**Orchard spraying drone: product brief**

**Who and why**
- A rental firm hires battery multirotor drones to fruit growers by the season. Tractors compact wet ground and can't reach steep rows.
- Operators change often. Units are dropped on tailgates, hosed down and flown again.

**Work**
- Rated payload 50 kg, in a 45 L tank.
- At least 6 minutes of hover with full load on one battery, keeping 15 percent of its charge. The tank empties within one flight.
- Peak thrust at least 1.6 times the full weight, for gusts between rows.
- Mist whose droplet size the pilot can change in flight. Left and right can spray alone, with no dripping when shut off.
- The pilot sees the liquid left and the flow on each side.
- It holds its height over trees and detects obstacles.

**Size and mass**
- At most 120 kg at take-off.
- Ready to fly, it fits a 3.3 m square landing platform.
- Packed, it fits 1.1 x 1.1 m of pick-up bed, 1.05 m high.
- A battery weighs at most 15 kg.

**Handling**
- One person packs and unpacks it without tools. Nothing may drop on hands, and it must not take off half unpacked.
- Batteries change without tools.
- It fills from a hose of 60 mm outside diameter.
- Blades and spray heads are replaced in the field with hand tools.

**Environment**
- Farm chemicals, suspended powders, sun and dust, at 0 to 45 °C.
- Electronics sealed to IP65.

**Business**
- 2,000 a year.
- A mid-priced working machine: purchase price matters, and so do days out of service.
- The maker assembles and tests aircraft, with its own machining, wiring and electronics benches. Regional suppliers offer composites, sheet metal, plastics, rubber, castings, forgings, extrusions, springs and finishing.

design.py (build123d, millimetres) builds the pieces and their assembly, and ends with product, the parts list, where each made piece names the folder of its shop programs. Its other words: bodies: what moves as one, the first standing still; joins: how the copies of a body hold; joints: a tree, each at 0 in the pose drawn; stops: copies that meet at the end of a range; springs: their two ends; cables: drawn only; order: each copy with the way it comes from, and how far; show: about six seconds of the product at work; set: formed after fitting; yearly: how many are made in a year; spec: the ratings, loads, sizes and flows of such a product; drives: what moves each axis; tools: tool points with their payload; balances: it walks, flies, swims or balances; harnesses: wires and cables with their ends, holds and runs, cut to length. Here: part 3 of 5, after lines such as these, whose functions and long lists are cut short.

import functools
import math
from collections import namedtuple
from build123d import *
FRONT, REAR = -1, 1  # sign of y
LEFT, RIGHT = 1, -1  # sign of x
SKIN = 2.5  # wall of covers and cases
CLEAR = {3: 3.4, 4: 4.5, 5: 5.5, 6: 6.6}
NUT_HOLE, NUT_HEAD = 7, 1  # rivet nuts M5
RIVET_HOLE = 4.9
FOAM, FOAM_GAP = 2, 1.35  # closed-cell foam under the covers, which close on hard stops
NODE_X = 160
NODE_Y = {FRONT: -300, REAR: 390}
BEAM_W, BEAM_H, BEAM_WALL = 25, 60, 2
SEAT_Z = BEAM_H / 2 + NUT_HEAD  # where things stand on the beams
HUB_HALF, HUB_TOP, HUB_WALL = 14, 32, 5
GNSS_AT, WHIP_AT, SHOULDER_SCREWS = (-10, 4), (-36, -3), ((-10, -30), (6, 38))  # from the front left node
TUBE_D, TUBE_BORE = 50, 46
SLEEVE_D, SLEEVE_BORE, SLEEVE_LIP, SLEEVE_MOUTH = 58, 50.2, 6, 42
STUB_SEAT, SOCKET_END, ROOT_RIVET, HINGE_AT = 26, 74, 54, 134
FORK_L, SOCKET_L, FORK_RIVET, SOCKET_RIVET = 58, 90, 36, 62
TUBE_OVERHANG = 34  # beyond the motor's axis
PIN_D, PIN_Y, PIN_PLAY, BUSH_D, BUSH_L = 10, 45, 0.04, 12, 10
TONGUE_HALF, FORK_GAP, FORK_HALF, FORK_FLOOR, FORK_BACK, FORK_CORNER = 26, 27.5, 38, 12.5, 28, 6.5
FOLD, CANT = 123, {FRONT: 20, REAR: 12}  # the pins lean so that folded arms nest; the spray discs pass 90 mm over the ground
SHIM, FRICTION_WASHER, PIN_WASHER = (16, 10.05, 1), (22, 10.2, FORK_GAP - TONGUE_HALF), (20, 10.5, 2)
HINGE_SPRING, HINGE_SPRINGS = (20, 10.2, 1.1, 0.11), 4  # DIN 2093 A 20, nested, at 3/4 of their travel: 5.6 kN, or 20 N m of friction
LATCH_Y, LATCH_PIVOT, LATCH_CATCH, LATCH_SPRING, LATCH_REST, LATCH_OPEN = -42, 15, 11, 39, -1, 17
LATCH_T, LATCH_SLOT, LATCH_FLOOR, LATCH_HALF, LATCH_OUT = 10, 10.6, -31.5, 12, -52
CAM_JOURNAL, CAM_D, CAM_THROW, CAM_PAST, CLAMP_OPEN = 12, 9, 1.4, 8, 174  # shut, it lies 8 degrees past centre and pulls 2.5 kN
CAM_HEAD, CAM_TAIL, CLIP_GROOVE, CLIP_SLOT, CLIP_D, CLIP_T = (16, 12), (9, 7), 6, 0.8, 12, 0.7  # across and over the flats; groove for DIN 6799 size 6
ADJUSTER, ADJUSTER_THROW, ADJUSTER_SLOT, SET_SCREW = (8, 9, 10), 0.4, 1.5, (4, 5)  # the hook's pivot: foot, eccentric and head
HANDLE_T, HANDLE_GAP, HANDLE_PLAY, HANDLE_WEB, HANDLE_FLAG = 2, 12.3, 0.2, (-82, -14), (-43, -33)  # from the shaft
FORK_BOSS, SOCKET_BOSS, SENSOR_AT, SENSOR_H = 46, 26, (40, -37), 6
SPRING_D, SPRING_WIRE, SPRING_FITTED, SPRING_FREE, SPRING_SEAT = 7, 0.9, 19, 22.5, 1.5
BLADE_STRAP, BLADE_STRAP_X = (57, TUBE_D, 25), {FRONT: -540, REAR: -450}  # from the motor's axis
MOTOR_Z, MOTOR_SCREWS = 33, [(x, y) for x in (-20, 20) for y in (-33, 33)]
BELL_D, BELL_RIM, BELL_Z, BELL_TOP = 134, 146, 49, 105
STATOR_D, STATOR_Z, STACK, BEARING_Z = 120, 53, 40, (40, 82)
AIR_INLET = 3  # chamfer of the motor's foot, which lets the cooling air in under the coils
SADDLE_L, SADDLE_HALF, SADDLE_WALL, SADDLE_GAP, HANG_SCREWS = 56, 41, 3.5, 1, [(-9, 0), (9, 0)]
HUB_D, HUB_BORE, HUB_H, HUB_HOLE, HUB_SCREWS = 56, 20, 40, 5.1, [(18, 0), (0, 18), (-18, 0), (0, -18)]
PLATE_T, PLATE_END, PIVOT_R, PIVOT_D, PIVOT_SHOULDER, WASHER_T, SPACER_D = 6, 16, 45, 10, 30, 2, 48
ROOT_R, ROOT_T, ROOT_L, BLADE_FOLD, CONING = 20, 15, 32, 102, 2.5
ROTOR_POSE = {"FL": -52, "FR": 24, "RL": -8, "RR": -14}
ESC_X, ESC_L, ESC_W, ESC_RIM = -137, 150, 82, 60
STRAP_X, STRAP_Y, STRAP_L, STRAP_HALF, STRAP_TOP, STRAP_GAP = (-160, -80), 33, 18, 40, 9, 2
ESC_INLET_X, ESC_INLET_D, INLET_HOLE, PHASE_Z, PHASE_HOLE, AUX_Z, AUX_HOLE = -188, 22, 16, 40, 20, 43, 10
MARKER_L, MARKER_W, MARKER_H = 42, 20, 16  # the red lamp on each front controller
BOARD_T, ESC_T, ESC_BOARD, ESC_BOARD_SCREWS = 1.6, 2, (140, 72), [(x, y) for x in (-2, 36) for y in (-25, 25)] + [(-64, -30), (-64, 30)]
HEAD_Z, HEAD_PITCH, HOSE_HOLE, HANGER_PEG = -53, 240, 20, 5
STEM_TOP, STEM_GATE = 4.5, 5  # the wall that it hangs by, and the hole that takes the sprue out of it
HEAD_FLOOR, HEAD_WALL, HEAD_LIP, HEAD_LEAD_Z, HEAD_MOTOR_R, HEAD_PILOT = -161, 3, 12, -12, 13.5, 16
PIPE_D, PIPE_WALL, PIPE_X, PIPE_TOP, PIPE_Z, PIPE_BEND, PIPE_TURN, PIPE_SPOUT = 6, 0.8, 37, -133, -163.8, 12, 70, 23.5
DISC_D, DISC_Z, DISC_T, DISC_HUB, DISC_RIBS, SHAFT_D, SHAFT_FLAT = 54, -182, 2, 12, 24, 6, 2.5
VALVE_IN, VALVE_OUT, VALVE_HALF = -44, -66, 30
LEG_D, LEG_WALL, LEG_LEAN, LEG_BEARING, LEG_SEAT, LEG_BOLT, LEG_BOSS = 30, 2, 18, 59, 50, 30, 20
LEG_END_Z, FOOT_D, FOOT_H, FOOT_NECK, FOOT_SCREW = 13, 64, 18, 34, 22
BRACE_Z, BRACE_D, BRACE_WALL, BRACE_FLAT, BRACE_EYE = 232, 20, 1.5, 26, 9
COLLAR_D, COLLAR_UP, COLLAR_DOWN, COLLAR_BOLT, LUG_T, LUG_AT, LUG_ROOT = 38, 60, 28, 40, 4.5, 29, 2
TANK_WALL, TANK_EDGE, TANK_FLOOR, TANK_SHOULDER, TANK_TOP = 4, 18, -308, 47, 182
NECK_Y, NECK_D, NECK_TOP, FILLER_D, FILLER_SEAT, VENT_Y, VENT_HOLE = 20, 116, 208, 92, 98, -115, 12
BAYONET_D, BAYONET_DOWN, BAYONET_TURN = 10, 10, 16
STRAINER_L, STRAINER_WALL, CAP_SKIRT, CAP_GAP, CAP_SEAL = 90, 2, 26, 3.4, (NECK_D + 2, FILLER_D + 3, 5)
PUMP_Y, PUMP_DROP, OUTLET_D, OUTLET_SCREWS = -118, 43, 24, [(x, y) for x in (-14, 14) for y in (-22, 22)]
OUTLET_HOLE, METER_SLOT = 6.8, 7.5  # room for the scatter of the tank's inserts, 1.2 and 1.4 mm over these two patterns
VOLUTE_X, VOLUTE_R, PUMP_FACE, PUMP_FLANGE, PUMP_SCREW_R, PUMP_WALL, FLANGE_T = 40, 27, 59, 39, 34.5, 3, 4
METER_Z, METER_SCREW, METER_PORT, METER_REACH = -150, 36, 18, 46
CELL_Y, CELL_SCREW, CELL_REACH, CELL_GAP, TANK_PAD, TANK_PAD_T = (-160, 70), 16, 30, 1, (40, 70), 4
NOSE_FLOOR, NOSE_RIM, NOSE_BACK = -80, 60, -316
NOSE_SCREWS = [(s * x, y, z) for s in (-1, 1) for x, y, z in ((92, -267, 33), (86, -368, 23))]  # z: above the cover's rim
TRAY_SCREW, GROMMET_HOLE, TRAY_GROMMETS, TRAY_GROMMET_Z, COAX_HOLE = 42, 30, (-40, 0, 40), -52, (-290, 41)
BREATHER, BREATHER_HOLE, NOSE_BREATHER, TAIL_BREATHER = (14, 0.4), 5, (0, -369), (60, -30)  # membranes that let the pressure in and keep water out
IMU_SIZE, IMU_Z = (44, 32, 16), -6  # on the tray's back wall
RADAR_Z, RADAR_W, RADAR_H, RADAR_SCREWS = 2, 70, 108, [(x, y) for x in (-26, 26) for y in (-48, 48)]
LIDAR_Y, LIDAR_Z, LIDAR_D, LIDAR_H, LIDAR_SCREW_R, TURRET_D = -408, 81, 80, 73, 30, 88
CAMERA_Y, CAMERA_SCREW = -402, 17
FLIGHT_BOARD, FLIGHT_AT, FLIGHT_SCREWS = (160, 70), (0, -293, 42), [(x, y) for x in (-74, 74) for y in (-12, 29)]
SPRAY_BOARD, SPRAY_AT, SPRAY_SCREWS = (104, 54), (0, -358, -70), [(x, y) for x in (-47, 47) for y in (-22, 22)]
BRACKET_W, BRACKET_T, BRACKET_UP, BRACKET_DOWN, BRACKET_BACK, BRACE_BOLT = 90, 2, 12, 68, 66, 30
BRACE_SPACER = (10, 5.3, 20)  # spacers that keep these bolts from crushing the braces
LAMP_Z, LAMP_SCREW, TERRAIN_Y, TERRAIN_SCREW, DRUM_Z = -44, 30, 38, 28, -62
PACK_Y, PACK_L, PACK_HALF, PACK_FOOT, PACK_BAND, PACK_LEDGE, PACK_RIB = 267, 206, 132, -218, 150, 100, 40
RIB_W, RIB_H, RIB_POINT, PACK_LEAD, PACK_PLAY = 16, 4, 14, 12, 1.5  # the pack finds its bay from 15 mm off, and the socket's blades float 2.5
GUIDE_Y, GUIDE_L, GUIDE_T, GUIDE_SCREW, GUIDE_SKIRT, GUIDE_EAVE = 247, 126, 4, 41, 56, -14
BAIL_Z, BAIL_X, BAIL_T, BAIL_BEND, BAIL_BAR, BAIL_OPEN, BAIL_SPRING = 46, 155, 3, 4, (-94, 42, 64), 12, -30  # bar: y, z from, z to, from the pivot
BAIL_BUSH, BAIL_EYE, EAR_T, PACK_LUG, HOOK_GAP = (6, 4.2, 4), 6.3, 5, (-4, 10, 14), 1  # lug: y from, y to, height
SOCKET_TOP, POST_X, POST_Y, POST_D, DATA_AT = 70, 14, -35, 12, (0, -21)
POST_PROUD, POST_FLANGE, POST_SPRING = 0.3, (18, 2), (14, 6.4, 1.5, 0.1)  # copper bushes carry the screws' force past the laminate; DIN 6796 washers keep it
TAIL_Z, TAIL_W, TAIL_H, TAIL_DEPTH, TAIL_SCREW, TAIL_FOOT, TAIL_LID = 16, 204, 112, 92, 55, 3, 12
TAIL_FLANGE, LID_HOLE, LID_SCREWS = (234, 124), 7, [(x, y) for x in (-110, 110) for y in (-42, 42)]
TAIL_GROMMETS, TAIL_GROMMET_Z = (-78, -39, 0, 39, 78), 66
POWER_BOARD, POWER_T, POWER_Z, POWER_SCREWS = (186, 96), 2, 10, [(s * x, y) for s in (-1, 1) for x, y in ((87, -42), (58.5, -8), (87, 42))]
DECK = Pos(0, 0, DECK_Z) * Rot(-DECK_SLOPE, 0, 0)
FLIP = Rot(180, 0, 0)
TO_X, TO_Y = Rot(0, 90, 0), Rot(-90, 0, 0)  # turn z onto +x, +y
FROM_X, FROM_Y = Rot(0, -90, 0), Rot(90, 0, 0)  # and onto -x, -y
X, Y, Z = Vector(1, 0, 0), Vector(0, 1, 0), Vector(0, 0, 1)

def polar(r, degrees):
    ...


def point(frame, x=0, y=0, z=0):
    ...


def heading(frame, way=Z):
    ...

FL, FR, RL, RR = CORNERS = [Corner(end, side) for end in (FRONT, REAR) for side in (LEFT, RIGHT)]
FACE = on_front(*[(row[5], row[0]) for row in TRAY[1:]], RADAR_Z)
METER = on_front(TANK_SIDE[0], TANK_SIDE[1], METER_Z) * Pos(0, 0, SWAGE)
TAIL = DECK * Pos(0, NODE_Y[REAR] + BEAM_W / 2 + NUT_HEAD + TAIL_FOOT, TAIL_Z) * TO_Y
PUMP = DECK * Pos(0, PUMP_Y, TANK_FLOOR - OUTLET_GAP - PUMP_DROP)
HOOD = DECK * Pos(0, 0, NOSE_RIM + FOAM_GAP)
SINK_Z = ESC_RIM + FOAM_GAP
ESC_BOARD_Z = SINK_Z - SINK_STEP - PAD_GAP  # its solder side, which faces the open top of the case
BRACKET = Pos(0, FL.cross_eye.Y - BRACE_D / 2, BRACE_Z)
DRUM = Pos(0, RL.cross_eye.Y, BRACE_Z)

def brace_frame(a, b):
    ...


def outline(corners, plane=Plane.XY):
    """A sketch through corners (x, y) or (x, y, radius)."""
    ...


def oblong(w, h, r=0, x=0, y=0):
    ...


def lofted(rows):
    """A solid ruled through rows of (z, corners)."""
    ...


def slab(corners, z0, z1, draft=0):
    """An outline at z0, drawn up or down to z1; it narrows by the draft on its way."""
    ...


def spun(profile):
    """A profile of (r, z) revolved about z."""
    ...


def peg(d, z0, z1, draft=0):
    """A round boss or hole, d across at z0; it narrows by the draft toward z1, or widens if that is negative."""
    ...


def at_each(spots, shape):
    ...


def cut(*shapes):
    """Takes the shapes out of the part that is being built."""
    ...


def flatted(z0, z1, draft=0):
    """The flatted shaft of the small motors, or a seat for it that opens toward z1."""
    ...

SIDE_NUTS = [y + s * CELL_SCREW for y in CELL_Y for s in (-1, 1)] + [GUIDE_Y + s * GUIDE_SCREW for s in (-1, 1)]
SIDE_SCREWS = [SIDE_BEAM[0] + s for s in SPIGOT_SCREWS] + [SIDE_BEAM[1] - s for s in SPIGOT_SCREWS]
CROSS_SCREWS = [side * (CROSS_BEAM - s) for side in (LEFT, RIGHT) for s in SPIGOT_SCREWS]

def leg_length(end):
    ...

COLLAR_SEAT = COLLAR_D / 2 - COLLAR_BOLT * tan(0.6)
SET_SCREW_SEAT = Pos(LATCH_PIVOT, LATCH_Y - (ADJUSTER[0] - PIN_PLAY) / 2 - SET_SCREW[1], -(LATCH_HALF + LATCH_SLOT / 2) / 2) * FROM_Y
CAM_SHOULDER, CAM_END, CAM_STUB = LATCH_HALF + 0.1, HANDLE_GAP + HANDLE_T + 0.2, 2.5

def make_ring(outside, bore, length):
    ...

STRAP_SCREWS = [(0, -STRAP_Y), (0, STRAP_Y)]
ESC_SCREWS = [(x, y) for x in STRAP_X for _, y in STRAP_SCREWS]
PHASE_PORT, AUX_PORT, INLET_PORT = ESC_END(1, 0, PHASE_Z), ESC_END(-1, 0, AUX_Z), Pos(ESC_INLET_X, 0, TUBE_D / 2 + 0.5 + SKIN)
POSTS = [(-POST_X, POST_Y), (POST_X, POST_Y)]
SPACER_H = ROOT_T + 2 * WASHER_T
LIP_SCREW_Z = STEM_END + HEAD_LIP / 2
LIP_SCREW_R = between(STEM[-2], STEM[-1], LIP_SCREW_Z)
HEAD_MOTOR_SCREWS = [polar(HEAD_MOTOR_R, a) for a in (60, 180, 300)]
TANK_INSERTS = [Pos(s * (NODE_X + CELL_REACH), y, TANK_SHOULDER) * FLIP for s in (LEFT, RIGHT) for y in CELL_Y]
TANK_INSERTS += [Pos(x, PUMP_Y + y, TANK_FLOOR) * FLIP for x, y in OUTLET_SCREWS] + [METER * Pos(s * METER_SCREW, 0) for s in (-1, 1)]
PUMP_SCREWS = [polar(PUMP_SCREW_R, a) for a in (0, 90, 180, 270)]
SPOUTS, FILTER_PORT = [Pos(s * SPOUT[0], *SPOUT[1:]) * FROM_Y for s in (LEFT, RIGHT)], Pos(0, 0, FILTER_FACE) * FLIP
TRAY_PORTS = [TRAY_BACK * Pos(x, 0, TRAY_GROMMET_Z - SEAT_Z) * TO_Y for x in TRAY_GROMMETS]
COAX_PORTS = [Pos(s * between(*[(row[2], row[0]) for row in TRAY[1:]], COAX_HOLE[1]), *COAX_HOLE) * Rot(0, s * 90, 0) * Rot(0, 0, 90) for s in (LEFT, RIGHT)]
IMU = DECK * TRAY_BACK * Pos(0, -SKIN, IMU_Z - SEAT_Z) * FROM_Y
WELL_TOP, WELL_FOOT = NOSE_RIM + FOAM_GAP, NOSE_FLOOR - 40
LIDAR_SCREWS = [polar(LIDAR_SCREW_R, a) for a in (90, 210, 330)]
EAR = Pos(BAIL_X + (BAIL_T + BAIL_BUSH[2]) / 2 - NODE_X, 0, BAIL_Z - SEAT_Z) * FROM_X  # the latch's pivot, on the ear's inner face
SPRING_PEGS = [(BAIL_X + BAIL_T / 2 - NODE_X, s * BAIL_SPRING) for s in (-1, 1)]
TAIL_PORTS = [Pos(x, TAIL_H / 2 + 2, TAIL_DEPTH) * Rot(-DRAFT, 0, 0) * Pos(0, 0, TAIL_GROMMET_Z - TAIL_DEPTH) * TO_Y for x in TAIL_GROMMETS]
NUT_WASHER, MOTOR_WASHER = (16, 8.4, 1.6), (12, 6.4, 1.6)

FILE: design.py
MOUNT_H = 4.5


def make_tie_mount():
    with BuildPart() as mount:
        add([slab(oblong(20, 10, 2), 0, 1.2), slab(oblong(12, 5), 0, MOUNT_H)])
        cut(slab(oblong(6, 6), 1.2, MOUNT_H - 1.3))
    return mount.part


RING_BORE, RING_CORD, RING_GROOVE = 56, 2, 1.5


def make_pump_ring():
    with BuildPart() as ring:
        Torus((RING_BORE + RING_CORD) / 2, RING_CORD / 2)
    return ring.part


# ---------------------------------------------------------------- bought units
VALVE_X = -HEAD_PITCH / 2


def tube_length(corner):
    return corner.reach + TUBE_OVERHANG - HINGE_AT - SLEEVE_LIP


def make_arm_tube(corner):
    """Roll-wrapped carbon, cut and drilled by its supplier; from the motor's axis."""
    to_tip = corner.tip.inverse()
    with BuildPart() as tube:
        add(Pos(TUBE_OVERHANG, 0) * FROM_X * make_ring(TUBE_D, TUBE_BORE, tube_length(corner)))
        cut(to_tip * corner.hinge * Pos(SOCKET_RIVET, 0) * peg(RIVET_HOLE, -30, 30), to_tip * corner.esc * Pos(ESC_INLET_X, 0) * peg(ESC_INLET_D, 0, 30))
        cut(*at_each(HANG_SCREWS, peg(4.2, 0, -30)))
        if corner.end == REAR:
            cut(slab(oblong(2 * HOSE_HOLE, HOSE_HOLE, 9, VALVE_X - HOSE_HOLE / 2), 0, -30), Pos(-HEAD_PITCH, 0) * peg(HANGER_PEG, 0, -30))
    return tube.part


def make_motor_base():
    """Foot and bearing column of the lift motor, in the frame of the arm's end."""
    low, high = BEARING_Z
    with BuildPart() as base:
        add(spun([(17.5, MOTOR_Z + 2), (17.5, low + 10), (15, low + 10), (15, high), (17.5, high), (17.5, high + 10), (22, high + 10), (22, 76), (37, 76), (37, STATOR_Z + STACK), (40, STATOR_Z + STACK),
                  (40, STATOR_Z), (37, STATOR_Z), (37, 71), (22, 71), (22, MOTOR_Z + 14), (44 - AIR_INLET, MOTOR_Z + 14), (44, MOTOR_Z + 14 - AIR_INLET), (44, MOTOR_Z), (0, MOTOR_Z), (0, MOTOR_Z + 2)]))
        cut(*at_each(MOTOR_SCREWS, peg(6, MOTOR_Z, MOTOR_Z + 14)), *at_each([polar(29.5, 60 * k) for k in range(6)], peg(12, 70, 77)))
    return base.part


def make_motor_stator():
    """36 teeth with their coils."""
    r, top = STATOR_D / 2, STATOR_Z + STACK
    with BuildPart() as stator:
        add(spun([(40, STATOR_Z), (44, STATOR_Z), (44, BELL_Z - 1), (r - 2, BELL_Z - 1), (r - 2, STATOR_Z), (r, STATOR_Z), (r, top), (r - 2, top), (r - 2, top + 5), (44, top + 5), (44, top), (40, top)]))
        with BuildSketch(Plane.XY.offset(MOTOR_Z)):
            with PolarLocations(r - 6, 36):
                Rectangle(18, 1.2)
        extrude(amount=BELL_TOP, mode=Mode.SUBTRACT)
    return stator.part


def make_motor_bearing():
    """6003-2RS."""
    return spun([(8.5, 0), (11.4, 0), (11.4, 0.6), (15, 0.6), (15, 0), (17.5, 0), (17.5, 10), (15, 10), (15, 9.4), (11.4, 9.4), (11.4, 10), (8.5, 10)])


def make_motor_magnets():
    """42 magnets on their steel ring."""
    with BuildPart() as magnets:
        with BuildSketch(Plane.XY.offset(STATOR_Z)):
            Circle(BELL_D / 2 - 1.5)
            Circle(STATOR_D / 2 + 0.6, mode=Mode.SUBTRACT)
            with PolarLocations(STATOR_D / 2 + 1, 42):
                Rectangle(5, 1.6, mode=Mode.SUBTRACT)
        extrude(amount=STACK)
    return magnets.part


def make_motor_bell():
    """With its shaft, and a fan rim whose slots throw out the cooling air."""
    r, rim, low, high = BELL_D / 2, BELL_RIM / 2, *BEARING_Z
    with BuildPart() as bell:
        add(spun([(0, low - 3), (11, low - 3), (11, low), (8.45, low), (8.45, high + 10), (11, high + 10), (11, high + 11), (24, high + 11), (30, BELL_TOP - 3), (r - 1.5, BELL_TOP - 3), (r - 1.5, BELL_Z), (r, BELL_Z),
                  (r, BELL_TOP - 16), (rim, BELL_TOP - 4), (rim, BELL_TOP - 1), (rim - 1, BELL_TOP), (HUB_BORE / 2 - 0.03, BELL_TOP), (HUB_BORE / 2 - 0.03, BELL_TOP + 4.5), (HUB_BORE / 2 - 0.5, BELL_TOP + 5), (0, BELL_TOP + 5)]))
        cut(*at_each(HUB_SCREWS, peg(5, high + 10, BELL_TOP)))
        slot = Pos(0, 0, BELL_TOP - 8.5) * TO_X * slab(oblong(6, 16, 2.5), r - 6, rim + 1)
        cut(*[Rot(0, 0, 20 * k + 10) * slot for k in range(18)])
    return bell.part


HEAD_MOTOR_Z, DISC_SOCKET = HEAD_FLOOR + HEAD_WALL, 56


def thrust_collar(end, play=0):
    """Locates the shaft inside a small motor."""
    return peg(2 * SHAFT_D + play, end - 3 - play, end + play)


def make_disc_motor():
    """Sealed, with its driver inside and an M12 socket on top; from its mounting face."""
    with BuildPart() as motor:
        add([spun([(0, 0), (20, 0), (20, 52, 3), (0, 52)]), peg(HEAD_PILOT, 0, -4), peg(12, 50, DISC_SOCKET)])
        cut(peg(SHAFT_D + 0.1, -4, 40) + thrust_collar(40, 0.1), *at_each(HEAD_MOTOR_SCREWS, peg(3, 0, 7)))
    return motor.part


DISC_SHAFT_END = DISC_Z + DISC_T - HEAD_MOTOR_Z


def make_disc_shaft():
    with BuildPart() as shaft:
        add([peg(SHAFT_D, 40, DISC_SHAFT_END + 11), thrust_collar(40), flatted(DISC_SHAFT_END, DISC_SHAFT_END + 11)])
        cut(peg(3, DISC_SHAFT_END, DISC_SHAFT_END + 8))
    return shaft.part


PUMP_SOCKET, METER_SOCKET = Pos(0, -31.5, 65) * FROM_Y, Pos(0, 31, 24) * TO_Y  # the mouths of their M12 and M8 sockets


def make_pump_drive():
    """Motor and driver behind a sealed can; from the face that closes the chamber."""
    groove = (RING_BORE + RING_CORD) / 2
    with BuildPart() as drive:
        add(spun([(16, -2), (VOLUTE_R - 0.2, -2, 0.5), (VOLUTE_R - 0.2, 0), (PUMP_FLANGE, 0), (PUMP_FLANGE, 6), (29, 6), (29, 50), (31, 52), (31, 78, 5), (0, 78), (0, 30), (16, 30)]))
        add(PUMP_SOCKET * peg(12, -6, 0))
        cut(spun(oblong(2.8, RING_GROOVE, 0, groove, RING_GROOVE / 2)), *at_each(PUMP_SCREWS, peg(CLEAR[3], 0, 6)), peg(SHAFT_D + 0.1, 30, 44) + thrust_collar(44, 0.1))
    return drive.part


IMPELLER_SEAT = -3


def make_pump_rotor():
    """The encapsulated magnet that runs in the can."""
    with BuildPart() as rotor:
        add([peg(30, 0, 29), peg(SHAFT_D, 29, 44), thrust_collar(44), peg(12, 0, IMPELLER_SEAT), flatted(IMPELLER_SEAT - 8, IMPELLER_SEAT)])
        cut(peg(3, IMPELLER_SEAT - 8, IMPELLER_SEAT))
    return rotor.part


def make_flow_meter():
    """The kind with a slot in each ear."""
    with BuildPart() as meter:
        add([slab(oblong(2 * METER_SCREW + 14, 20, 6), 0, 4), slab(oblong(60, 54, 6), 0, 32, 2), METER_SOCKET * peg(8, -6, 0)])
        add([Pos(s * METER_PORT, 0, 18) * TO_Y * peg(19, -METER_REACH, METER_REACH) for s in (-1, 1)])
        cut(*[Pos(s * METER_PORT, 0, 18) * TO_Y * peg(8, -METER_REACH, METER_REACH) for s in (-1, 1)])
        with BuildSketch():
            with Locations(*pair(METER_SCREW)):
                SlotOverall(METER_SLOT, CLEAR[5])
        extrude(amount=4, mode=Mode.SUBTRACT)
    return meter.part


def make_drip_valve():
    """A tee with a sprung diaphragm, hung from the controller's lower screws."""
    with BuildPart() as valve:
        add([spun([(0, VALVE_IN), (10, VALVE_IN), (10, -52), (15, -55), (15, -86, 4), (0, -86)]), Pos(0, 0, VALVE_OUT) * TO_X * peg(16, -VALVE_HALF, VALVE_HALF)])
        extrude(outline([(-47, -28, 3), (47, -28, 3), (47, -40, 3), (10, -60), (-10, -60), (-47, -40, 3)], Plane.XZ.offset(-STRAP_TOP)), -3)
        cut(*[Pos(x - VALVE_X, 0, -STRAP_Y) * TO_Y * peg(CLEAR[4], 0, 15) for x in STRAP_X])
        cut(peg(8, VALVE_IN, VALVE_OUT - 5) + Pos(0, 0, VALVE_OUT) * TO_X * peg(6, -VALVE_HALF, VALVE_HALF))
    return valve.part


CELL_H = TANK_SHOULDER - TANK_PAD_T - SEAT_Z


def make_load_cell():
    """Its foot lies across the whole beam, and is recessed for the heads of the rivet nuts."""
    with BuildPart() as cell:
        add([slab(oblong(BEAM_W, 2 * CELL_SCREW + 16, 4), -NUT_HEAD, 5), slab(oblong(CELL_REACH + 16, 16, 2, CELL_REACH / 2), CELL_GAP, CELL_H - 2), Pos(CELL_REACH, 0) * peg(13, CELL_GAP, CELL_H)])
        cut(*[Pos(0, s * CELL_SCREW) * (peg(CLEAR[5], 0, 5) + peg(10.6, -NUT_HEAD, 0)) for s in (-1, 1)], Pos(CELL_REACH, 0) * peg(CLEAR[6], 0, CELL_H))
    return cell.part


def make_tank_vent():
    return spun([(2, -8), (VENT_HOLE / 2 - 0.5, -8), (VENT_HOLE / 2 + 0.5, -TANK_WALL - 0.3), (VENT_HOLE / 2, -TANK_WALL - 0.3), (VENT_HOLE / 2, 0), (13, 0), (13, 5), (7, 20, 2), (2, 20)])


def make_lidar():
    r = LIDAR_D / 2
    with BuildPart() as lidar:
        add(spun([(0, 0), (r, 0), (r, 10), (r - 1.5, 11), (r - 2.5, LIDAR_H, 16), (0, LIDAR_H)]))
        cut(*at_each(LIDAR_SCREWS, peg(3, 0, 8)))
    return lidar.part


def make_inertial_unit():
    """Its sensors ride on a weighted block in silicone dampers inside the case, tuned to 15 Hz."""
    return slab(oblong(*IMU_SIZE[:2], 4), 0, IMU_SIZE[2], 2)


def make_front_radar():
    with BuildPart() as radar:
        add([slab(oblong(RADAR_W, RADAR_H, 7), 0, 4, 15), slab(oblong(RADAR_W - 14, RADAR_H - 28, 5), 0, -16)])
        cut(*at_each(RADAR_SCREWS, peg(CLEAR[3], 0, 4)))
    return radar.part


def make_camera():
    """From the face that bears on the chin."""
    with BuildPart() as camera:
        add([slab(oblong(52, 36, 7), 0, -30, 4), Pos(0, 0, -16) * FROM_Y * spun([(0, 10), (11, 10), (11, 25), (8, 25), (7, 23), (0, 24)])])
        cut(*[Pos(s * CAMERA_SCREW, 0) * peg(3, 0, -8) for s in (-1, 1)])
    return camera.part


def make_lamp():
    with BuildPart() as lamp:
        add(slab(oblong(116, 44, 14), 30, 0, 6))
        cut(slab(oblong(98, 28, 8), 26, 30), *[Pos(s * LAMP_SCREW, 0) * peg(4, 0, 9) for s in (-1, 1)])
    return lamp.part


def make_lamp_lens():
    with BuildPart() as lens:
        add(slab(oblong(98, 28, 8), 26, 29))
        add([Pos(23 * (k - 1.5), 0) * peg(20, 29, 31, 60) for k in range(4)])
    return lens.part


def make_marker_lamp():
    r = AUX_HOLE / 2
    with BuildPart() as lamp:
        add(slab(oblong(MARKER_W, MARKER_L, 6), 0, MARKER_H, 4))
        fillet(lamp.edges().group_by(Axis.Z)[-1], 3)
        add(spun([(0, 0), (r - 0.05, 0), (r - 0.05, -SKIN - 0.1), (r + 0.4, -SKIN - 0.1), (r - 0.6, -2 * SKIN), (0, -2 * SKIN)]))
    return lamp.part


def make_terrain_radar():
    with BuildPart() as radar:
        add(slab(oblong(76, 60, 8), 0, -24, 14))
        cut(*[Pos(s * TERRAIN_SCREW, 0) * peg(4, 0, -9) for s in (-1, 1)])
    return radar.part


def make_drum_radar():
    """A scanning radar in a drum, with a saddle for the brace; from the brace's axis."""
    with BuildPart() as radar:
        add(Pos(0, 0, DRUM_Z) * TO_X * spun([(0, -56), (43, -56, 5), (43, -42), (41.5, -42), (41.5, 56, 10), (0, 56)]))
        add(slab(oblong(2 * BRACE_BOLT + 16, 26, 4), -4, -28))
        cut(TO_X * peg(BRACE_D, -60, 60), *[Pos(s * BRACE_BOLT, 0) * peg(5, 0, -24) for s in (-1, 1)])
    return radar.part


def make_gnss_antenna():
    return spun([(0, -6), (2.5, -6), (2.5, 0), (14, 0), (14, 20), (12, 100, 5), (0, 100)])


def make_radio_antenna():
    return spun([(0, -6), (2.5, -6), (2.5, 0), (7, 0), (7, 22), (5.5, 26), (8, 44), (7, 112, 4), (0, 112)])


def make_lock_sensor():
    """A potted proximity switch, from its screw. The handle's flag lies 1 mm under its face only with the arm spread, the hook home and the clamp shut."""
    near, far = (SENSOR_AT[0] + LATCH_CATCH + x for x in HANDLE_FLAG)
    face = HANDLE_GAP + HANDLE_T + 1 - LATCH_HALF
    with BuildPart() as sensor:
        section = [(-6, 0), (near - 2, 0), (near - 2, face), (far, face), (far, face + SENSOR_H, 1), (near - 3, face + SENSOR_H, 1), (near - 3, SENSOR_H), (-6, SENSOR_H, 1)]
        extrude(outline(section, Plane.XZ), 6, both=True)
        cut(peg(CLEAR[3], 0, SENSOR_H))
    return sensor.part


def socket_blades(grow=0):
    pins = at_each(pair(y=3), Pos(0, NODE_Y[REAR], SOCKET_TOP) * peg(2 + grow, 0, 14 + grow))
    return pins + [slab(oblong(16 + grow, 3 + grow, 0, s * POST_X, NODE_Y[REAR]), SOCKET_TOP, SOCKET_TOP + 20 + grow) for s in (-1, 1)]


def make_battery_socket():
    """In the deck's frame. Two blades and two data pins stand up into the pack; two posts and a lead reach aft to the power board."""
    to_case = DECK.inverse() * TAIL
    with BuildPart() as socket:
        add([slab(oblong(2 * TRAY_SCREW + 16, BEAM_W - 1, 5, 0, NODE_Y[REAR]), SEAT_Z, SEAT_Z + 4), slab(oblong(64, BEAM_W - 1, 4, 0, NODE_Y[REAR]), SEAT_Z, SOCKET_TOP), *socket_blades()])
        add([to_case * post for post in at_each(POSTS, peg(POST_D, -4 - TAIL_FOOT, POWER_Z - POST_PROUD))])
        cut(*[to_case * hole for hole in at_each(POSTS, peg(6, -3, POWER_Z))], *[Pos(s * TRAY_SCREW, NODE_Y[REAR], SEAT_Z) * peg(CLEAR[5], 0, 4) for s in (-1, 1)])
    return socket.part


def pack_rib(seat):
    """On the pack's left side, with a point at its lower end."""
    foot, section = PACK_FOOT + PACK_LEAD, oblong(2 * RIB_H, RIB_W, 3, PACK_HALF)
    return lofted([(foot, oblong(1.2, 1.2, 0.5, PACK_HALF - 1)), (foot + RIB_POINT, section), (seat, section)])


def make_battery():
    """In the deck's frame: ribbed case, the band that it hangs by, lugs for the latch, connector head and handle."""
    seat, top = SEAT_Z + GUIDE_T, PACK_LEDGE + 14
    front, back, high = PACK_LUG
    with BuildPart() as pack:
        add(slab(oblong(2 * PACK_HALF, PACK_L, 14, 0, PACK_Y), PACK_FOOT, top))
        fillet(pack.edges().group_by(Axis.Z)[-1], 6)
        chamfer(pack.edges().group_by(Axis.Z)[0], PACK_LEAD)
        add([Pos(0, PACK_Y + k * PACK_RIB) * Rot(0, 0, turn) * pack_rib(seat) for k in range(-2, 3) for turn in (0, 180)])
        add([slab(oblong(RIB_W, PACK_L + 6, 2, k * PACK_RIB, PACK_Y), PACK_FOOT + 22, seat) for k in range(-2, 3)])
        key = PACK_FOOT + PACK_LEAD + RIB_POINT  # a bar across one gap: turned round, the pack stops on the tongues
        add(slab(oblong(2 * (PACK_HALF + RIB_H), PACK_RIB, 0, 0, GUIDE_Y), key, key + RIB_W))
        lug = [(front, 0), (back, 0), (back, -high), (front + 5, -high), (front, 6 - high)]
        extrude(outline([(GUIDE_Y + y, PACK_LEDGE + z) for y, z in lug], Plane.YZ), BAIL_X + BAIL_T + 2 * PACK_PLAY, both=True)
        add([slab(oblong(2 * PACK_BAND, PACK_L + 6, 30, 0, PACK_Y), seat, PACK_LEDGE), slab(oblong(84, 44, 6, 0, NODE_Y[REAR] - 10), SOCKET_TOP, PACK_LEDGE)])
        grip = [(-80, top), (-62, top + 36, 12), (62, top + 36, 12), (80, top), (62, top), (52, top + 22, 6), (-52, top + 22, 6), (-62, top)]
        extrude(outline(grip, Plane.XZ.offset(-PACK_Y)), 12, both=True)
        add(Pos(0, PACK_Y + 60) * peg(18, top, top + 2))  # its switch
        cut(*socket_blades(0.1))
    return pack.part


# ---------------------------------------------------------------- putting it together
PLACES, BODIES, JOINS, JOINTS, STOPS, SPRINGS, DRIVES, ORDER = {}, {"frame": []}, [], [], [], [], [], []
SCREWS, NAMED = {}, {}  # screw sizes in use; copies that the wiring refers to
# Screws in tapped metal take thread-locker. The word for a set blind rivet is "stake", and for a rivet nut "crimp"
# Screws through a case's wall have sealant under their heads, and each loom is water-blocked in glue-lined shrink where it passes a grommet; neither is drawn
SCREW_KIND = {"Cap screw": "ISO4762", "Button screw": "ISO7380", "Tapping screw": "TAPPING"}


def place(piece, frame, body="frame"):
    """Registers one more copy of a piece and gives its name."""
    PLACES.setdefault(piece, []).append(frame)
    BODIES.setdefault(body, []).append(copy := f"{piece}-{len(PLACES[piece])}")
    return copy


def step(copies, way, travel, steps=ORDER):
    steps.append({"put": list(copies), "from": list(way), "travel": travel})


def put(piece, frame, travel, body="frame", way=Z, steps=ORDER, **joins):
    """Places a copy, which comes from `way` in its own frame; glue=other and the like name its joins."""
    copy = place(piece, frame, body)
    step([copy], heading(frame, way), travel, steps)
    JOINS.extend([copy, other, kind] for kind, other in joins.items())
    return copy


def put_all(piece, frames, travel, body="frame", steps=ORDER, **joins):
    """Like copies, in one step for each way that they come from."""
    ways = {}
    for frame in frames:
        ways.setdefault(tuple(round(v, 5) for v in heading(frame)), []).append(place(piece, frame, body))
    for way, copies in ways.items():
        step(copies, way, travel, steps)
        JOINS.extend([copy, other, kind] for kind, other in joins.items() for copy in copies)
    return sum(ways.values(), [])


def screws(kind, d, length, frames, body="frame", steps=ORDER, grip=None, reach=5, nut_reach=10):
    """Screws at these frames; with a grip, each takes a lock nut that far below its head."""
    size = f"{d}x{length}" if kind == "Tapping screw" else f"M{d}x{length}"
    SCREWS[f"{kind} {size}"] = (SCREW_KIND[kind], d, length)
    copies = put_all(f"{kind} {size}", frames, length + reach, body, steps)
    if grip:
        for frame in frames:
            put(f"Lock nut M{d}", frame * Pos(0, 0, -grip) * FLIP, length - grip + nut_reach, body, steps=steps)
    return copies


def spots(frame, places, z=0, turn=Location()):
    return [frame * Pos(*spot) * Pos(0, 0, z) * turn for spot in places]


def pair(x=0, y=0):
    return [(-x, -y), (x, y)]


def group(name):
    """Opens a sub-assembly and gives its list of steps."""
    ORDER.append({"group": name, "steps": []})
    return ORDER[-1]["steps"]


def hinge(name, on, moves, frame, **words):
    JOINTS.append({"name": name, "type": "hinge", "on": on, "moves": moves, "at": list(point(frame)), "axis": list(heading(frame)), **words})


def drive(joint, by, rated, peak, rpm):
    DRIVES.append({"joint": joint, "by": by, "rated": rated, "peak": peak, "speed": 6 * rpm})


END_NAME, SIDE_NAME = {FRONT: "Front", REAR: "Rear"}, {LEFT: "left", RIGHT: "right"}


def build_frame():
    def yoke(end, steps):
        frame = DECK * Pos(0, NODE_Y[end])
        beam = NAMED["cross", end] = put(f"{END_NAME[end]} beam", frame, 60, steps=steps)
        seats = spots(frame, pair(TRAY_SCREW), BEAM_H / 2) + (spots(frame * TO_Y, pair(TAIL_SCREW), BEAM_W / 2) if end == REAR else [])
        put_all("Rivet nut", seats, 15, steps=steps, crimp=beam)
        for c in (c for c in CORNERS if c.end == end):
            NAMED["block", c] = put(f"{END_NAME[end]} {SIDE_NAME[c.side]} corner block", c.node, 60, way=c.side * X, steps=steps, glue=beam)
        screws("Button screw", 6, 12, [frame * turn * Pos(x, 0, BEAM_W / 2) for turn in (TO_Y, FROM_Y) for x in CROSS_SCREWS], steps=steps)

    yoke(FRONT, ORDER)
    for c in (FL, FR):
        NAMED["beam", c.side] = put("Side beam", DECK * Pos(c.side * NODE_X, 0), 60, way=Y, glue=NAMED["block", c])
    yoke(REAR, group("rear yoke"))
    step(["@rear yoke"], heading(DECK, Y), 60)
    for c in (RL, RR):
        JOINS.append([NAMED["block", c], NAMED["beam", c.side], "glue"])
        screws("Button screw", 6, 35, [DECK * Pos(c.side * (NODE_X - BEAM_W / 2), y) * Rot(0, -c.side * 90, 0) for y in SIDE_SCREWS], grip=BEAM_W)
        put_all("Rivet nut", spots(DECK, [(c.side * NODE_X, y) for y in SIDE_NUTS], BEAM_H / 2), 15, crimp=NAMED["beam", c.side])


def build_landing_gear():
    for c in CORNERS:
        steps, end = group(f"leg {c.name}"), c.leg * Pos(0, 0, -leg_length(c.end))
        NAMED["leg", c] = put(f"{END_NAME[c.end]} leg", c.leg, 60, steps=steps)
        put("Leg collar", c.collar, 320, way=-Z, steps=steps)
        screws("Cap screw", 5, 45, [c.collar * Pos(0, COLLAR_SEAT + 0.05, COLLAR_BOLT) * TO_Y], steps=steps, grip=2 * COLLAR_SEAT + 0.1)
        put("Foot", end, 45, way=-Z, steps=steps)
        screws("Tapping screw", 4.2, 13, [end * Pos(0, LEG_D / 2 + 4, FOOT_SCREW) * TO_Y], steps=steps)
        step([f"@leg {c.name}"], -heading(c.leg), 70)
        screws("Cap screw", 5, 45, [c.leg * Pos(0, 0, -LEG_BOLT) * Rot(-c.hand * 90, 0, 0) * Pos(0, 0, LEG_BOSS - 1)], grip=2 * LEG_BOSS - 2)
    for key, piece, a, b in (("left", "Side brace", FL.side_eye, RL.side_eye), ("right", "Side brace", RR.side_eye, FR.side_eye),
                             ("front", "Front brace", FR.cross_eye, FL.cross_eye), ("rear", "Rear brace", RR.cross_eye, RL.cross_eye)):
        NAMED["brace", key] = put(piece, brace_frame(a, b), 10)
        screws("Cap screw", 5, 16, [Pos(eye) * Pos(0, 0, -BRACE_WALL - LUG_T) * FLIP for eye in (a, b)], grip=2 * BRACE_WALL + LUG_T)


def rivets(frame, x, tube, body="frame"):
    put_all("Blind rivet", [frame * turn * Pos(x, 0, SLEEVE_D / 2) for turn in (Location(), FLIP)], 15, body, stake=tube)


def stowed(c):
    """The rotor across its arm and both blades laid inboard, as they must be before the arm folds."""
    turn = (c.bearing + 90 - ROTOR_POSE[c.name]) % 360
    return {f"rotor {c.name}": round(turn), f"blade {c.name} 1": 90, f"blade {c.name} 2": -90}


def build_hinge(c):
    arm, latch, clamp, pin = f"arm {c.name}", f"latch {c.name}", f"clamp {c.name}", c.upright * Pos(0, c.hand * PIN_Y)
    inboard = c.hinge * Rot(0, 180, 0)
    stub = NAMED["stub", c] = put("Arm stub", c.canted, 60, way=X, glue=NAMED["block", c])
    rivets(c.canted, ROOT_RIVET, stub)
    fork = NAMED["fork", c] = put("Hinge fork", inboard, 65, way=-X, glue=stub)
    rivets(c.hinge, -FORK_RIVET, stub)
    under = pin * FLIP * Pos(0, 0, FORK_HALF)
    put("Hinge bush", under * Pos(0, 0, -BUSH_L), 15, press=fork)
    seat, pivot = inboard * Pos(LATCH_SPRING, LATCH_FLOOR + SPRING_SEAT) * FROM_Y, inboard * Pos(LATCH_PIVOT, LATCH_Y)
    spring = put("Latch spring", seat, 25)

    steps, shaft = group(arm), c.hinge * Pos(LATCH_CATCH, LATCH_Y)
    socket = NAMED["socket", c] = put("Arm socket", c.hinge, 30, arm, steps=steps)
    put_all("Hinge bush", [pin * turn * Pos(0, 0, TONGUE_HALF - BUSH_L) for turn in (Location(), FLIP)], 15, arm, steps, press=socket)
    tube = NAMED["tube", c] = put(f"{END_NAME[c.end]} {SIDE_NAME[c.side]} arm tube", c.tip, 95, arm, X, steps, glue=socket)
    step([f"@{arm}"], heading(c.hinge, X), 40)
    lining = put("Friction washer", pin * Pos(0, 0, -FORK_GAP), 30, way=c.hand * Y)
    put("Hinge shim", pin * Pos(0, 0, TONGUE_HALF), 30, way=c.hand * Y)
    bolt = put("Hinge pin", pin * Pos(0, 0, TONGUE_HALF + SHIM[2]), 105)
    put("Washer M10", under, 25)
    *_, thick, cone = HINGE_SPRING
    for k in range(HINGE_SPRINGS):
        put("Hinge disc spring", under * Pos(0, 0, PIN_WASHER[2] + k * thick), 25)
    put("Lock nut M10", under * Pos(0, 0, PIN_WASHER[2] + HINGE_SPRINGS * thick + cone), 25, glue=bolt)  # thread-locker, since the folding arm drags the pin round
    rivets(c.hinge, SOCKET_RIVET, tube, arm)

    lever = put("Latch lever", pivot * Pos(0, 0, -LATCH_T / 2), 30, latch, -Y)
    put("Latch adjuster", pivot, 30)
    put("Set screw M4x5", inboard * SET_SCREW_SEAT, 12)
    handle = put("Clamp handle", shaft, 30, clamp, -Y)
    cam = put("Latch pin", shaft, 40, clamp)
    put("E-clip", shaft * Pos(0, 0, -CAM_END - CLIP_T) * Rot(0, 0, 90), 15, clamp, -X)
    sensor = c.upright * Pos(-SENSOR_AT[0], c.hand * SENSOR_AT[1], LATCH_HALF)
    NAMED["lock", c] = put("Lock sensor", sensor, 30)
    screws("Cap screw", 3, 12, [sensor * Pos(0, 0, SENSOR_H)])

    # To fold: swing the handle out, press the hook, push the arm round. The hinge's friction holds it wherever it is left.
    hinge(f"fold {c.name}", "frame", arm, c.hinge * Pos(0, PIN_Y), range=[0, FOLD], after={clamp: CLAMP_OPEN, latch: LATCH_OPEN, **stowed(c)}, holds_by=[lining, socket])
    hinge(clamp, arm, clamp, shaft, range=[0, CLAMP_OPEN], holds_by=[lever, cam])
    hinge(latch, "frame", latch, pivot * Pos(0, ADJUSTER_THROW), range=[LATCH_REST, LATCH_OPEN], after={clamp: CLAMP_OPEN})
    STOPS.extend([{"joint": f"fold {c.name}", "at": at, "between": [socket, fork]} for at in (0, FOLD)])
    STOPS.extend([{"joint": latch, "at": at, "between": [lever, fork]} for at in (LATCH_REST, LATCH_OPEN)])
    STOPS.extend([{"joint": clamp, "at": 0, "between": [handle, lever]}, {"joint": clamp, "at": CLAMP_OPEN, "between": [handle, socket]}])
    SPRINGS.append({"copy": spring, "from": ["frame", list(point(seat))], "to": [latch, list(point(seat, z=SPRING_FITTED))]})

def build_power_unit(c):
    arm, rotor = f"arm {c.name}", f"rotor {c.name}"
    put("Motor saddle", c.tip, 40, arm)
    fixed = [place("Lift motor base", c.tip, arm), place("Lift motor stator", c.tip, arm), *[place("Lift motor bearing", c.tip * Pos(0, 0, z), arm) for z in BEARING_Z]]
    posed = c.tip * Rot(0, 0, ROTOR_POSE[c.name] - c.bearing)
    moving = [place("Lift motor bell", posed, rotor), place("Lift motor magnets", posed, rotor)]
    step(fixed + moving, Z, 30)
    NAMED["stator", c] = fixed[1]
    put("Motor saddle", c.tip * FLIP, 40, arm)
    put_all("Washer M6", spots(c.tip * FLIP, MOTOR_SCREWS, MOTOR_Z), 10, arm)
    screws("Cap screw", 6, 80, spots(c.tip * FLIP, MOTOR_SCREWS, MOTOR_Z + MOTOR_WASHER[2]), arm)
    hinge(rotor, arm, rotor, c.tip * Pos(0, 0, BEARING_Z[1]))
    drive(rotor, [fixed[1], moving[1]], 22, 32, 2600)  # 22 N m at 1900 rpm without end; 32 up to 2100 rpm, and the 26 of peak thrust at 2600, for seconds

    case = NAMED["case", c] = put("Controller case", c.esc, 40, arm)
    NAMED["inlet", c] = put("Grommet 16", c.esc * INLET_PORT, 40, arm, snap=case)
    put("Grommet 20", c.esc * PHASE_PORT, 8, arm, snap=case)
    NAMED["aux", c] = put("Grommet 10" if c.end == REAR else "Marker lamp", c.esc * AUX_PORT, 8, arm, snap=case)
    # The board goes down over the five leads, which are soldered from the open side; the heat sink comes last, and off first for service.
    board = c.esc * Pos(ESC_X, 0, ESC_BOARD_Z)
    NAMED["esc", c] = put("Controller board", board * FLIP, 40, arm, -Z)
    screws("Tapping screw", 2.9, 9.5, spots(board, ESC_BOARD_SCREWS), arm)
    put("Thermal pad", c.esc * Pos(0, 0, ESC_BOARD_Z), 10, arm, glue=NAMED["esc", c])
    put("Controller gasket", c.esc * Pos(0, 0, SINK_Z - FOAM), 10, arm)
    put("Heat sink", c.esc * Pos(0, 0, SINK_Z), 20, arm)
    put_all("Tube strap", [c.esc * Pos(x, 0) * FLIP for x in STRAP_X], 35, arm)
    for x, y in ESC_SCREWS:
        under_valve = c.end == REAR and c.hand * y < 0
        if under_valve and ("valve", c) not in NAMED:
            NAMED["valve", c] = put("Drip-stop valve", c.tip * Pos(VALVE_X, 0) * Rot(0, 0, 90 - c.hand * 90), 40, arm, -Z)
        screws("Cap screw", 4, 80, [c.esc * Pos(x, y, -STRAP_TOP - 3 * under_valve) * FLIP], arm)
    put("Motor guard", c.tip, 90, arm, -Z)
    if c.end == FRONT:
        screws("Cap screw", 4, 35, spots(c.tip, HANG_SCREWS, HEAD_Z, FLIP), arm)  # their tips enter the tube and clock the motor


def build_spray_heads(c):
    arm, inner = f"arm {c.name}", c.tip * Pos(-HEAD_PITCH, 0)
    put("Head hanger", inner * FLIP, 35, arm)
    put("Tube strap", inner, 35, arm)
    screws("Cap screw", 4, 25, spots(inner, STRAP_SCREWS, STRAP_TOP), arm, grip=2 * STRAP_TOP)
    for k, head in enumerate((c.tip * Pos(0, 0, HEAD_Z) * Rot(0, 0, 180), inner * Pos(0, 0, HEAD_Z)), 1):
        disc, motor = f"disc {c.name} {k}", head * Pos(0, 0, HEAD_MOTOR_Z)
        NAMED["stem", c, k] = put("Head stem", head, 20, arm, -Z)
        screws(*(("Cap screw", 4, 35) if k == 1 else ("Tapping screw", 4.2, 16)), spots(head, HANG_SCREWS, -STEM_TOP, FLIP), arm)
        steps = group(f"head {c.name} {k}")
        base = put("Head base", head, 20, arm, steps=steps)
        unit = [place("Disc motor", motor, arm), place("Disc motor shaft", motor, disc)]
        step(unit, Z, 50, steps)
        screws("Button screw", 3, 8, spots(head, HEAD_MOTOR_SCREWS, HEAD_FLOOR, FLIP), arm, steps)
        NAMED["disc motor", c, k], pipe = unit[0], put("Feed pipe", head, 30, arm, -Z, steps, glue=base)
        NAMED["union", c, k] = put("Hose union", head * Pos(PIPE_X, 0, PIPE_TOP) * Rot(0, 0, 30), 20, arm, steps=steps, clamp=pipe)
        put("Spray disc", head * Pos(0, 0, DISC_Z), 20, disc, -Z, steps)
        screws("Button screw", 3, 8, [head * Pos(0, 0, DISC_Z) * FLIP], disc, steps)
        step([f"@head {c.name} {k}"], -Z, 60)
        screws("Tapping screw", 2.9, 8, [head * Pos(0, 0, LIP_SCREW_Z) * turn * Pos(0, 0, LIP_SCREW_R + 0.05) for turn in (TO_Y, FROM_Y)], arm)
        hinge(disc, arm, disc, motor)
        drive(disc, unit, 0.06, 0.15, 14000)


def build_tank():
    cells = [DECK * Pos(side * NODE_X, y, SEAT_Z) * Rot(0, 0, 90 - side * 90) for side in (LEFT, RIGHT) for y in CELL_Y]
    put_all("Load cell", cells, 20)
    screws("Button screw", 5, 20, [seat for cell in cells for seat in spots(cell, pair(y=CELL_SCREW), 5)])
    put_all("Tank pad", [cell * Pos(CELL_REACH, 0, CELL_H) for cell in cells], 10)
    steps = group("tank")
    tank = put("Tank", DECK, 20, steps=steps)
    put_all("Tank insert", [DECK * seat for seat in TANK_INSERTS], 20, steps=steps, press=tank)
    put("Tank vent", DECK * Pos(0, VENT_Y, TANK_TOP), 15, steps=steps, snap=tank)
    put("Flow meter", DECK * METER, 20, steps=steps)
    screws("Button screw", 5, 12, spots(DECK * METER, pair(METER_SCREW), 4), steps=steps)
    put("Outlet gasket", PUMP * Pos(0, 0, PUMP_DROP), 10, way=-Z, steps=steps)
    put("Pump manifold", PUMP, 20, way=-Z, steps=steps)
    screws("Button screw", 5, 16, spots(PUMP, OUTLET_SCREWS, PUMP_DROP - FLANGE_T - 0.05, FLIP), steps=steps)
    put("Suction filter", PUMP * FILTER_PORT, 80, steps=steps)
    put_all("Hose fitting", [PUMP * spout for spout in SPOUTS], 15, steps=steps)
    for side in (LEFT, RIGHT):
        name, face = f"pump {SIDE_NAME[side]}", PUMP * Rot(0, side * 90, 0) * Pos(0, 0, PUMP_FACE)
        steps.append({"group": name, "steps": (inner := [])})
        unit = [place("Pump drive", face), place("Pump rotor", face, name)]
        step(unit, heading(face), 20, inner)
        put("Pump O-ring", face * Pos(0, 0, RING_GROOVE / 2), 15, way=-Z, steps=inner)
        put("Impeller", face * Pos(0, 0, IMPELLER_SEAT) * FLIP, 15, name, steps=inner)
        screws("Button screw", 3, 8, [face * Pos(0, 0, IMPELLER_SEAT - 10) * FLIP], name, inner)
        step([f"@{name}"], heading(face), 30, steps)
        screws("Cap screw", 3, 16, spots(face, PUMP_SCREWS, 6), steps=steps, grip=6 + FLANGE_T + 0.2, reach=76)
        hinge(name, "frame", name, face)
        drive(name, unit, 0.15, 0.35, 8000)  # not both at once: 0.15 N m up to 6400 rpm and 0.12 at 8000, 100 W at the shaft
    step(["@tank"], heading(DECK), 480)
    for cell in cells:
        screws("Cap screw", 5, 25, [cell * Pos(CELL_REACH, 0, CELL_GAP) * FLIP])
    neck = DECK * Pos(0, NECK_Y, NECK_TOP)
    put("Strainer", neck * Pos(0, 0, -STRAINER_WALL), STRAINER_L + 10)
    steps = group("cap")
    cap = put("Tank cap", neck * Pos(0, 0, CAP_GAP), 10, steps=steps, snap=tank)  # a bayonet with detents, turned by hand
    put("Cap seal", neck * Pos(0, 0, (CAP_GAP - CAP_SEAL[2]) / 2), CAP_SKIRT + 5, way=-Z, steps=steps, press=cap)
    step(["@cap"], heading(neck), 30)
    ORDER[-1]["turn"] = {"at": list(point(neck)), "axis": list(heading(neck)), "angle": BAYONET_TURN}


def build_tail():
    put("Battery socket", DECK, 20)
    screws("Button screw", 5, 20, spots(DECK * Pos(0, NODE_Y[REAR]), pair(TRAY_SCREW), SEAT_Z + 4))
    steps = group("tail case")
    case = put("Tail case", TAIL, 25, steps=steps)
    put("Vent membrane", TAIL * Pos(*TAIL_BREATHER) * FLIP, 10, steps=steps, glue=case)
    put_all("Grommet 16", spots(TAIL, POSTS, 0, FLIP), 10, steps=steps, snap=case)
    put("Grommet 10", TAIL * Pos(*DATA_AT) * FLIP, 10, steps=steps, snap=case)
    for x, port in zip(TAIL_GROMMETS, TAIL_PORTS):
        put("Grommet 30" if x else "Twin grommet 30", TAIL * port, 10, steps=steps, snap=case)
    step(["@tail case"], heading(TAIL), 25)
    screws("Button screw", 5, 20, spots(TAIL * Pos(0, TAIL_Z), pair(TAIL_SCREW), SKIN))
    steps, top = group("power board"), POWER_Z + POWER_T + POST_FLANGE[1]
    board = put("Power board", TAIL * Pos(0, 0, POWER_Z), 10, steps=steps)
    put_all("Post bush", spots(TAIL, POSTS, POWER_Z - POST_PROUD), 25, steps=steps, solder=board)
    step(["@power board"], heading(TAIL), TAIL_DEPTH)
    put_all("Post washer", spots(TAIL, POSTS, top), 25)
    screws("Button screw", 6, 16, spots(TAIL, POSTS, top + sum(POST_SPRING[2:])))
    screws("Tapping screw", 2.9, 9.5, spots(TAIL, POWER_SCREWS, POWER_Z + POWER_T))


def build_nose():
    steps = group("tray")
    tray = put("Nose tray", DECK, 20, steps=steps)
    for x, port in zip(TRAY_GROMMETS, TRAY_PORTS):
        put("Twin grommet 30" if x else "Narrow grommet 30", DECK * port, 10, steps=steps, snap=tray)
    put_all("Twin grommet 8", [DECK * port for port in COAX_PORTS], 10, steps=steps, snap=tray)
    put("Vent membrane", DECK * Pos(*NOSE_BREATHER, NOSE_FLOOR) * FLIP, 10, steps=steps, glue=tray)
    step(["@tray"], heading(DECK), 130)
    screws("Button screw", 5, 16, spots(DECK * Pos(0, NODE_Y[FRONT]), pair(TRAY_SCREW), SEAT_Z + SKIN))
    chin = DECK * Pos(0, CAMERA_Y, NOSE_FLOOR)
    put("Camera", chin, 20, way=-Z)
    screws("Button screw", 3, 8, spots(chin, pair(CAMERA_SCREW), SKIN))
    for piece, at, holes in (("Spray board", SPRAY_AT, SPRAY_SCREWS), ("Flight board", FLIGHT_AT, FLIGHT_SCREWS)):
        put(piece, DECK * Pos(*at), NOSE_RIM + 10 - at[2])
        screws("Tapping screw", 2.9, 8, spots(DECK * Pos(*at), holes, BOARD_T))
    put("Inertial unit", IMU, 30, glue=tray)  # by its adhesive pad
    put("Front radar", DECK * FACE, 25)
    screws("Button screw", 3, 12, spots(DECK * FACE, RADAR_SCREWS, 4), grip=4 + SKIN + 0.3)
    for c in (FL, FR):
        put("Positioning antenna", c.node * Pos(c.side * GNSS_AT[0], GNSS_AT[1], HUB_TOP), 15)
        put("Radio antenna", c.node * Pos(c.side * WHIP_AT[0], WHIP_AT[1], -HUB_TOP) * FLIP, 15)


def build_lower_sensors():
    steps, lamp = group("lamp"), BRACKET * Pos(0, -BRACKET_T, LAMP_Z) * FROM_Y
    put("Lamp bracket", BRACKET, 20, steps=steps)
    step([place("Lamp", lamp), place("Lamp lens", lamp)], -Y, 20, steps)
    screws("Button screw", 4, 8, spots(lamp, pair(LAMP_SCREW), -BRACKET_T, FLIP), steps=steps)
    foot = BRACKET * Pos(0, TERRAIN_Y, -BRACKET_DOWN)
    put("Terrain radar", foot, 20, way=-Z, steps=steps)
    screws("Button screw", 4, 8, spots(foot, pair(TERRAIN_SCREW), BRACKET_T), steps=steps)
    seat = -math.sqrt((BRACE_D / 2 - BRACE_WALL) ** 2 - (BRACE_SPACER[0] / 2) ** 2)  # where a spacer meets the inside of the tube
    for brace in (BRACKET * Pos(0, BRACE_D / 2) * TO_Y, DRUM):
        put_all("Brace spacer", spots(brace, pair(BRACE_BOLT), seat), 25)
    step(["@lamp"], -Y, 80)
    screws("Button screw", 5, 35, spots(BRACKET * FROM_Y, pair(BRACE_BOLT), BRACKET_T), grip=BRACKET_T + BRACE_D / 2 + seat + BRACE_SPACER[2], nut_reach=BRACKET_BACK)
    put("Drum radar", DRUM, 20, way=-Z)
    screws("Button screw", 5, 35, spots(DRUM, pair(BRACE_BOLT), seat + BRACE_SPACER[2]))


def close_covers():
    for c in (FL, FR):
        put(f"{SIDE_NAME[c.side].title()} shoulder cover", c.node, 160)
        screws("Cap screw", 4, 10, spots(c.node, [(c.side * x, y) for x, y in SHOULDER_SCREWS], HUB_TOP + SKIN))
    steps, turret = group("hood"), HOOD * Pos(0, LIDAR_Y, LIDAR_Z)
    put("Nose cover", HOOD, 20, steps=steps)
    put("Lidar", turret, 20, steps=steps)
    screws("Button screw", 3, 8, spots(turret, LIDAR_SCREWS, -SKIN, FLIP), steps=steps)
    put("Nose gasket", DECK * Pos(0, 0, NOSE_RIM), 40, glue="Nose tray-1")  # self-adhesive
    step(["@hood"], heading(DECK), 110)
    screws("Tapping screw", 3.5, 13, spots(DECK, NOSE_SCREWS, WELL_TOP - 3, FLIP))
    put("Tail gasket", TAIL * Pos(0, 0, TAIL_DEPTH), 10)
    put("Tail lid", TAIL * Pos(0, 0, TAIL_DEPTH + FOAM_GAP), 20)
    screws("Tapping screw", 3.5, 13, spots(TAIL, LID_SCREWS, TAIL_DEPTH + FOAM_GAP + 3))


def build_rotor(c):
    rotor, hub = f"rotor {c.name}", c.tip * Pos(0, 0, BELL_TOP) * Rot(0, 0, ROTOR_POSE[c.name] - c.bearing)
    low = hub * Pos(0, 0, HUB_H + PLATE_T)
    put("Rotor hub", hub, 15, rotor)
    put("Clamp plate", hub * Pos(0, 0, HUB_H), 15, rotor)
    spacer = put("Clamp spacer", low, 15, rotor)
    pivots = [low * Rot(0, 0, turn) * Pos(PIVOT_R, 0) for turn in (0, 180)]
    for k, pivot in enumerate(pivots, 1):
        name, middle = f"blade {c.name} {k}", pivot * Pos(0, 0, SPACER_H / 2)
        put("Blade washer", pivot, 25, rotor)
        blade = put("Blade CCW" if c.hand < 0 else "Blade CW", middle, 30, name)
        washer = put("Blade washer", pivot * Pos(0, 0, WASHER_T + ROOT_T), 15, rotor)
        hinge(name, rotor, name, middle, range=[-BLADE_FOLD, BLADE_FOLD], holds_by=[washer, blade])
        STOPS.extend({"joint": name, "at": s * BLADE_FOLD, "between": [blade, spacer]} for s in (-1, 1))
    put("Clamp plate", low * Pos(0, 0, SPACER_H), 15, rotor)
    screws("Cap screw", 5, 80, spots(low, HUB_SCREWS, SPACER_H + PLATE_T), rotor)
    put_all("Blade pivot", [pivot * Pos(0, 0, SPACER_H + PLATE_T - PIVOT_SHOULDER) for pivot in pivots], 50, rotor)
    for pivot in pivots:
        for piece, z in (("Washer M8", PLATE_T), ("Lock nut M8", PLATE_T + NUT_WASHER[2])):  # in over the bell, then up
            ORDER.append({"put": [place(piece, pivot * FLIP * Pos(0, 0, z), rotor)], "path": [[0, 0, -16], list(heading(pivot, X) * 50)]})
    # For the road the strap goes round the tube and both folded blades; for flight it is wound up on the tube.
    strap = place("Blade strap", c.tip * Pos(BLADE_STRAP_X[c.end], 0) * TO_X, f"arm {c.name}")
    ORDER.append({"put": [strap], "in_place": "wound"})
    JOINS.append([strap, NAMED["tube", c], "tie"])


def build_battery_bay():
    """One latch for both sides, so that one hand frees the pack while the other lifts it."""
    name, pivot = "battery latch", DECK * Pos(0, GUIDE_Y, BAIL_Z)
    frames = [DECK * Pos(side * NODE_X, GUIDE_Y, SEAT_Z) * Rot(0, 0, 90 - side * 90) for side in (LEFT, RIGHT)]
    guides = put_all("Battery guide", frames, 70)
    screws("Button screw", 5, 20, [seat for frame in frames for seat in spots(frame, pair(y=GUIDE_SCREW), GUIDE_T)])
    for frame, at in zip(frames, SPRING_PEGS[::-1]):
        seat = frame * Pos(*at, GUIDE_T)
        SPRINGS.append({"copy": put("Latch spring", seat, 25), "from": ["frame", list(point(seat))], "to": [name, list(point(seat, z=SPRING_FITTED))]})
    bail = put("Battery latch", pivot, 90, name)
    put_all("Latch bush", [frame * EAR for frame in frames], 10)
    screws("Button screw", 4, 16, [frame * EAR * Pos(0, 0, BAIL_BUSH[2]) for frame in frames], grip=BAIL_BUSH[2] + EAR_T)
    hinge(name, "frame", name, pivot * TO_X, range=[0, BAIL_OPEN])
    STOPS.extend({"joint": name, "at": at, "between": [bail, guides[0]]} for at in (0, BAIL_OPEN))


def fit_battery():
    """On its way down, the pack's lugs swing the latch aside by its ramps."""
    pack = put("Battery", DECK, 360, "battery")
    JOINTS.append({"name": "battery", "type": "slide", "on": "frame", "moves": "battery", "at": list(point(DECK, 0, PACK_Y)), "axis": list(heading(DECK)), "range": [0, 340], "comes_out": True, "holds_by": "hand", "after": {"battery latch": BAIL_OPEN}})
    STOPS.append({"joint": "battery", "at": 0, "between": [pack, "Battery guide-1"]})


build_frame()
FRAME_BUILT = len(ORDER)
build_landing_gear()
build_lower_sensors()
build_tail()
for corner in CORNERS:
    build_hinge(corner)
    build_power_unit(corner)
for corner in (RL, RR):
    build_spray_heads(corner)
build_tank()
build_nose()
build_battery_bay()
close_covers()
for corner in CORNERS:
    build_rotor(corner)
fit_battery()


# ---------------------------------------------------------------- wiring and hoses
VOLTS, ARM_AMPS, PHASE_AMPS, PEAK_AMPS = 72.2, 48, 73, 120  # in hover with the rated 50 kg, the phases with a reserve for climbing; each controller limits its draw to the peak and to 8.2 kW
ARM_PORT = {c: c.side * TAIL_GROMMETS[-1 if c.end == FRONT else -2] for c in CORNERS}
SENSOR_BUS, CELL = "CAN2_H CAN2_L GND", "+3V3 CELL_P CELL_N GND"
TERMINAL_PITCH, TERMINAL_H = 16, 14  # M5 screw terminals for the arms' ring lugs
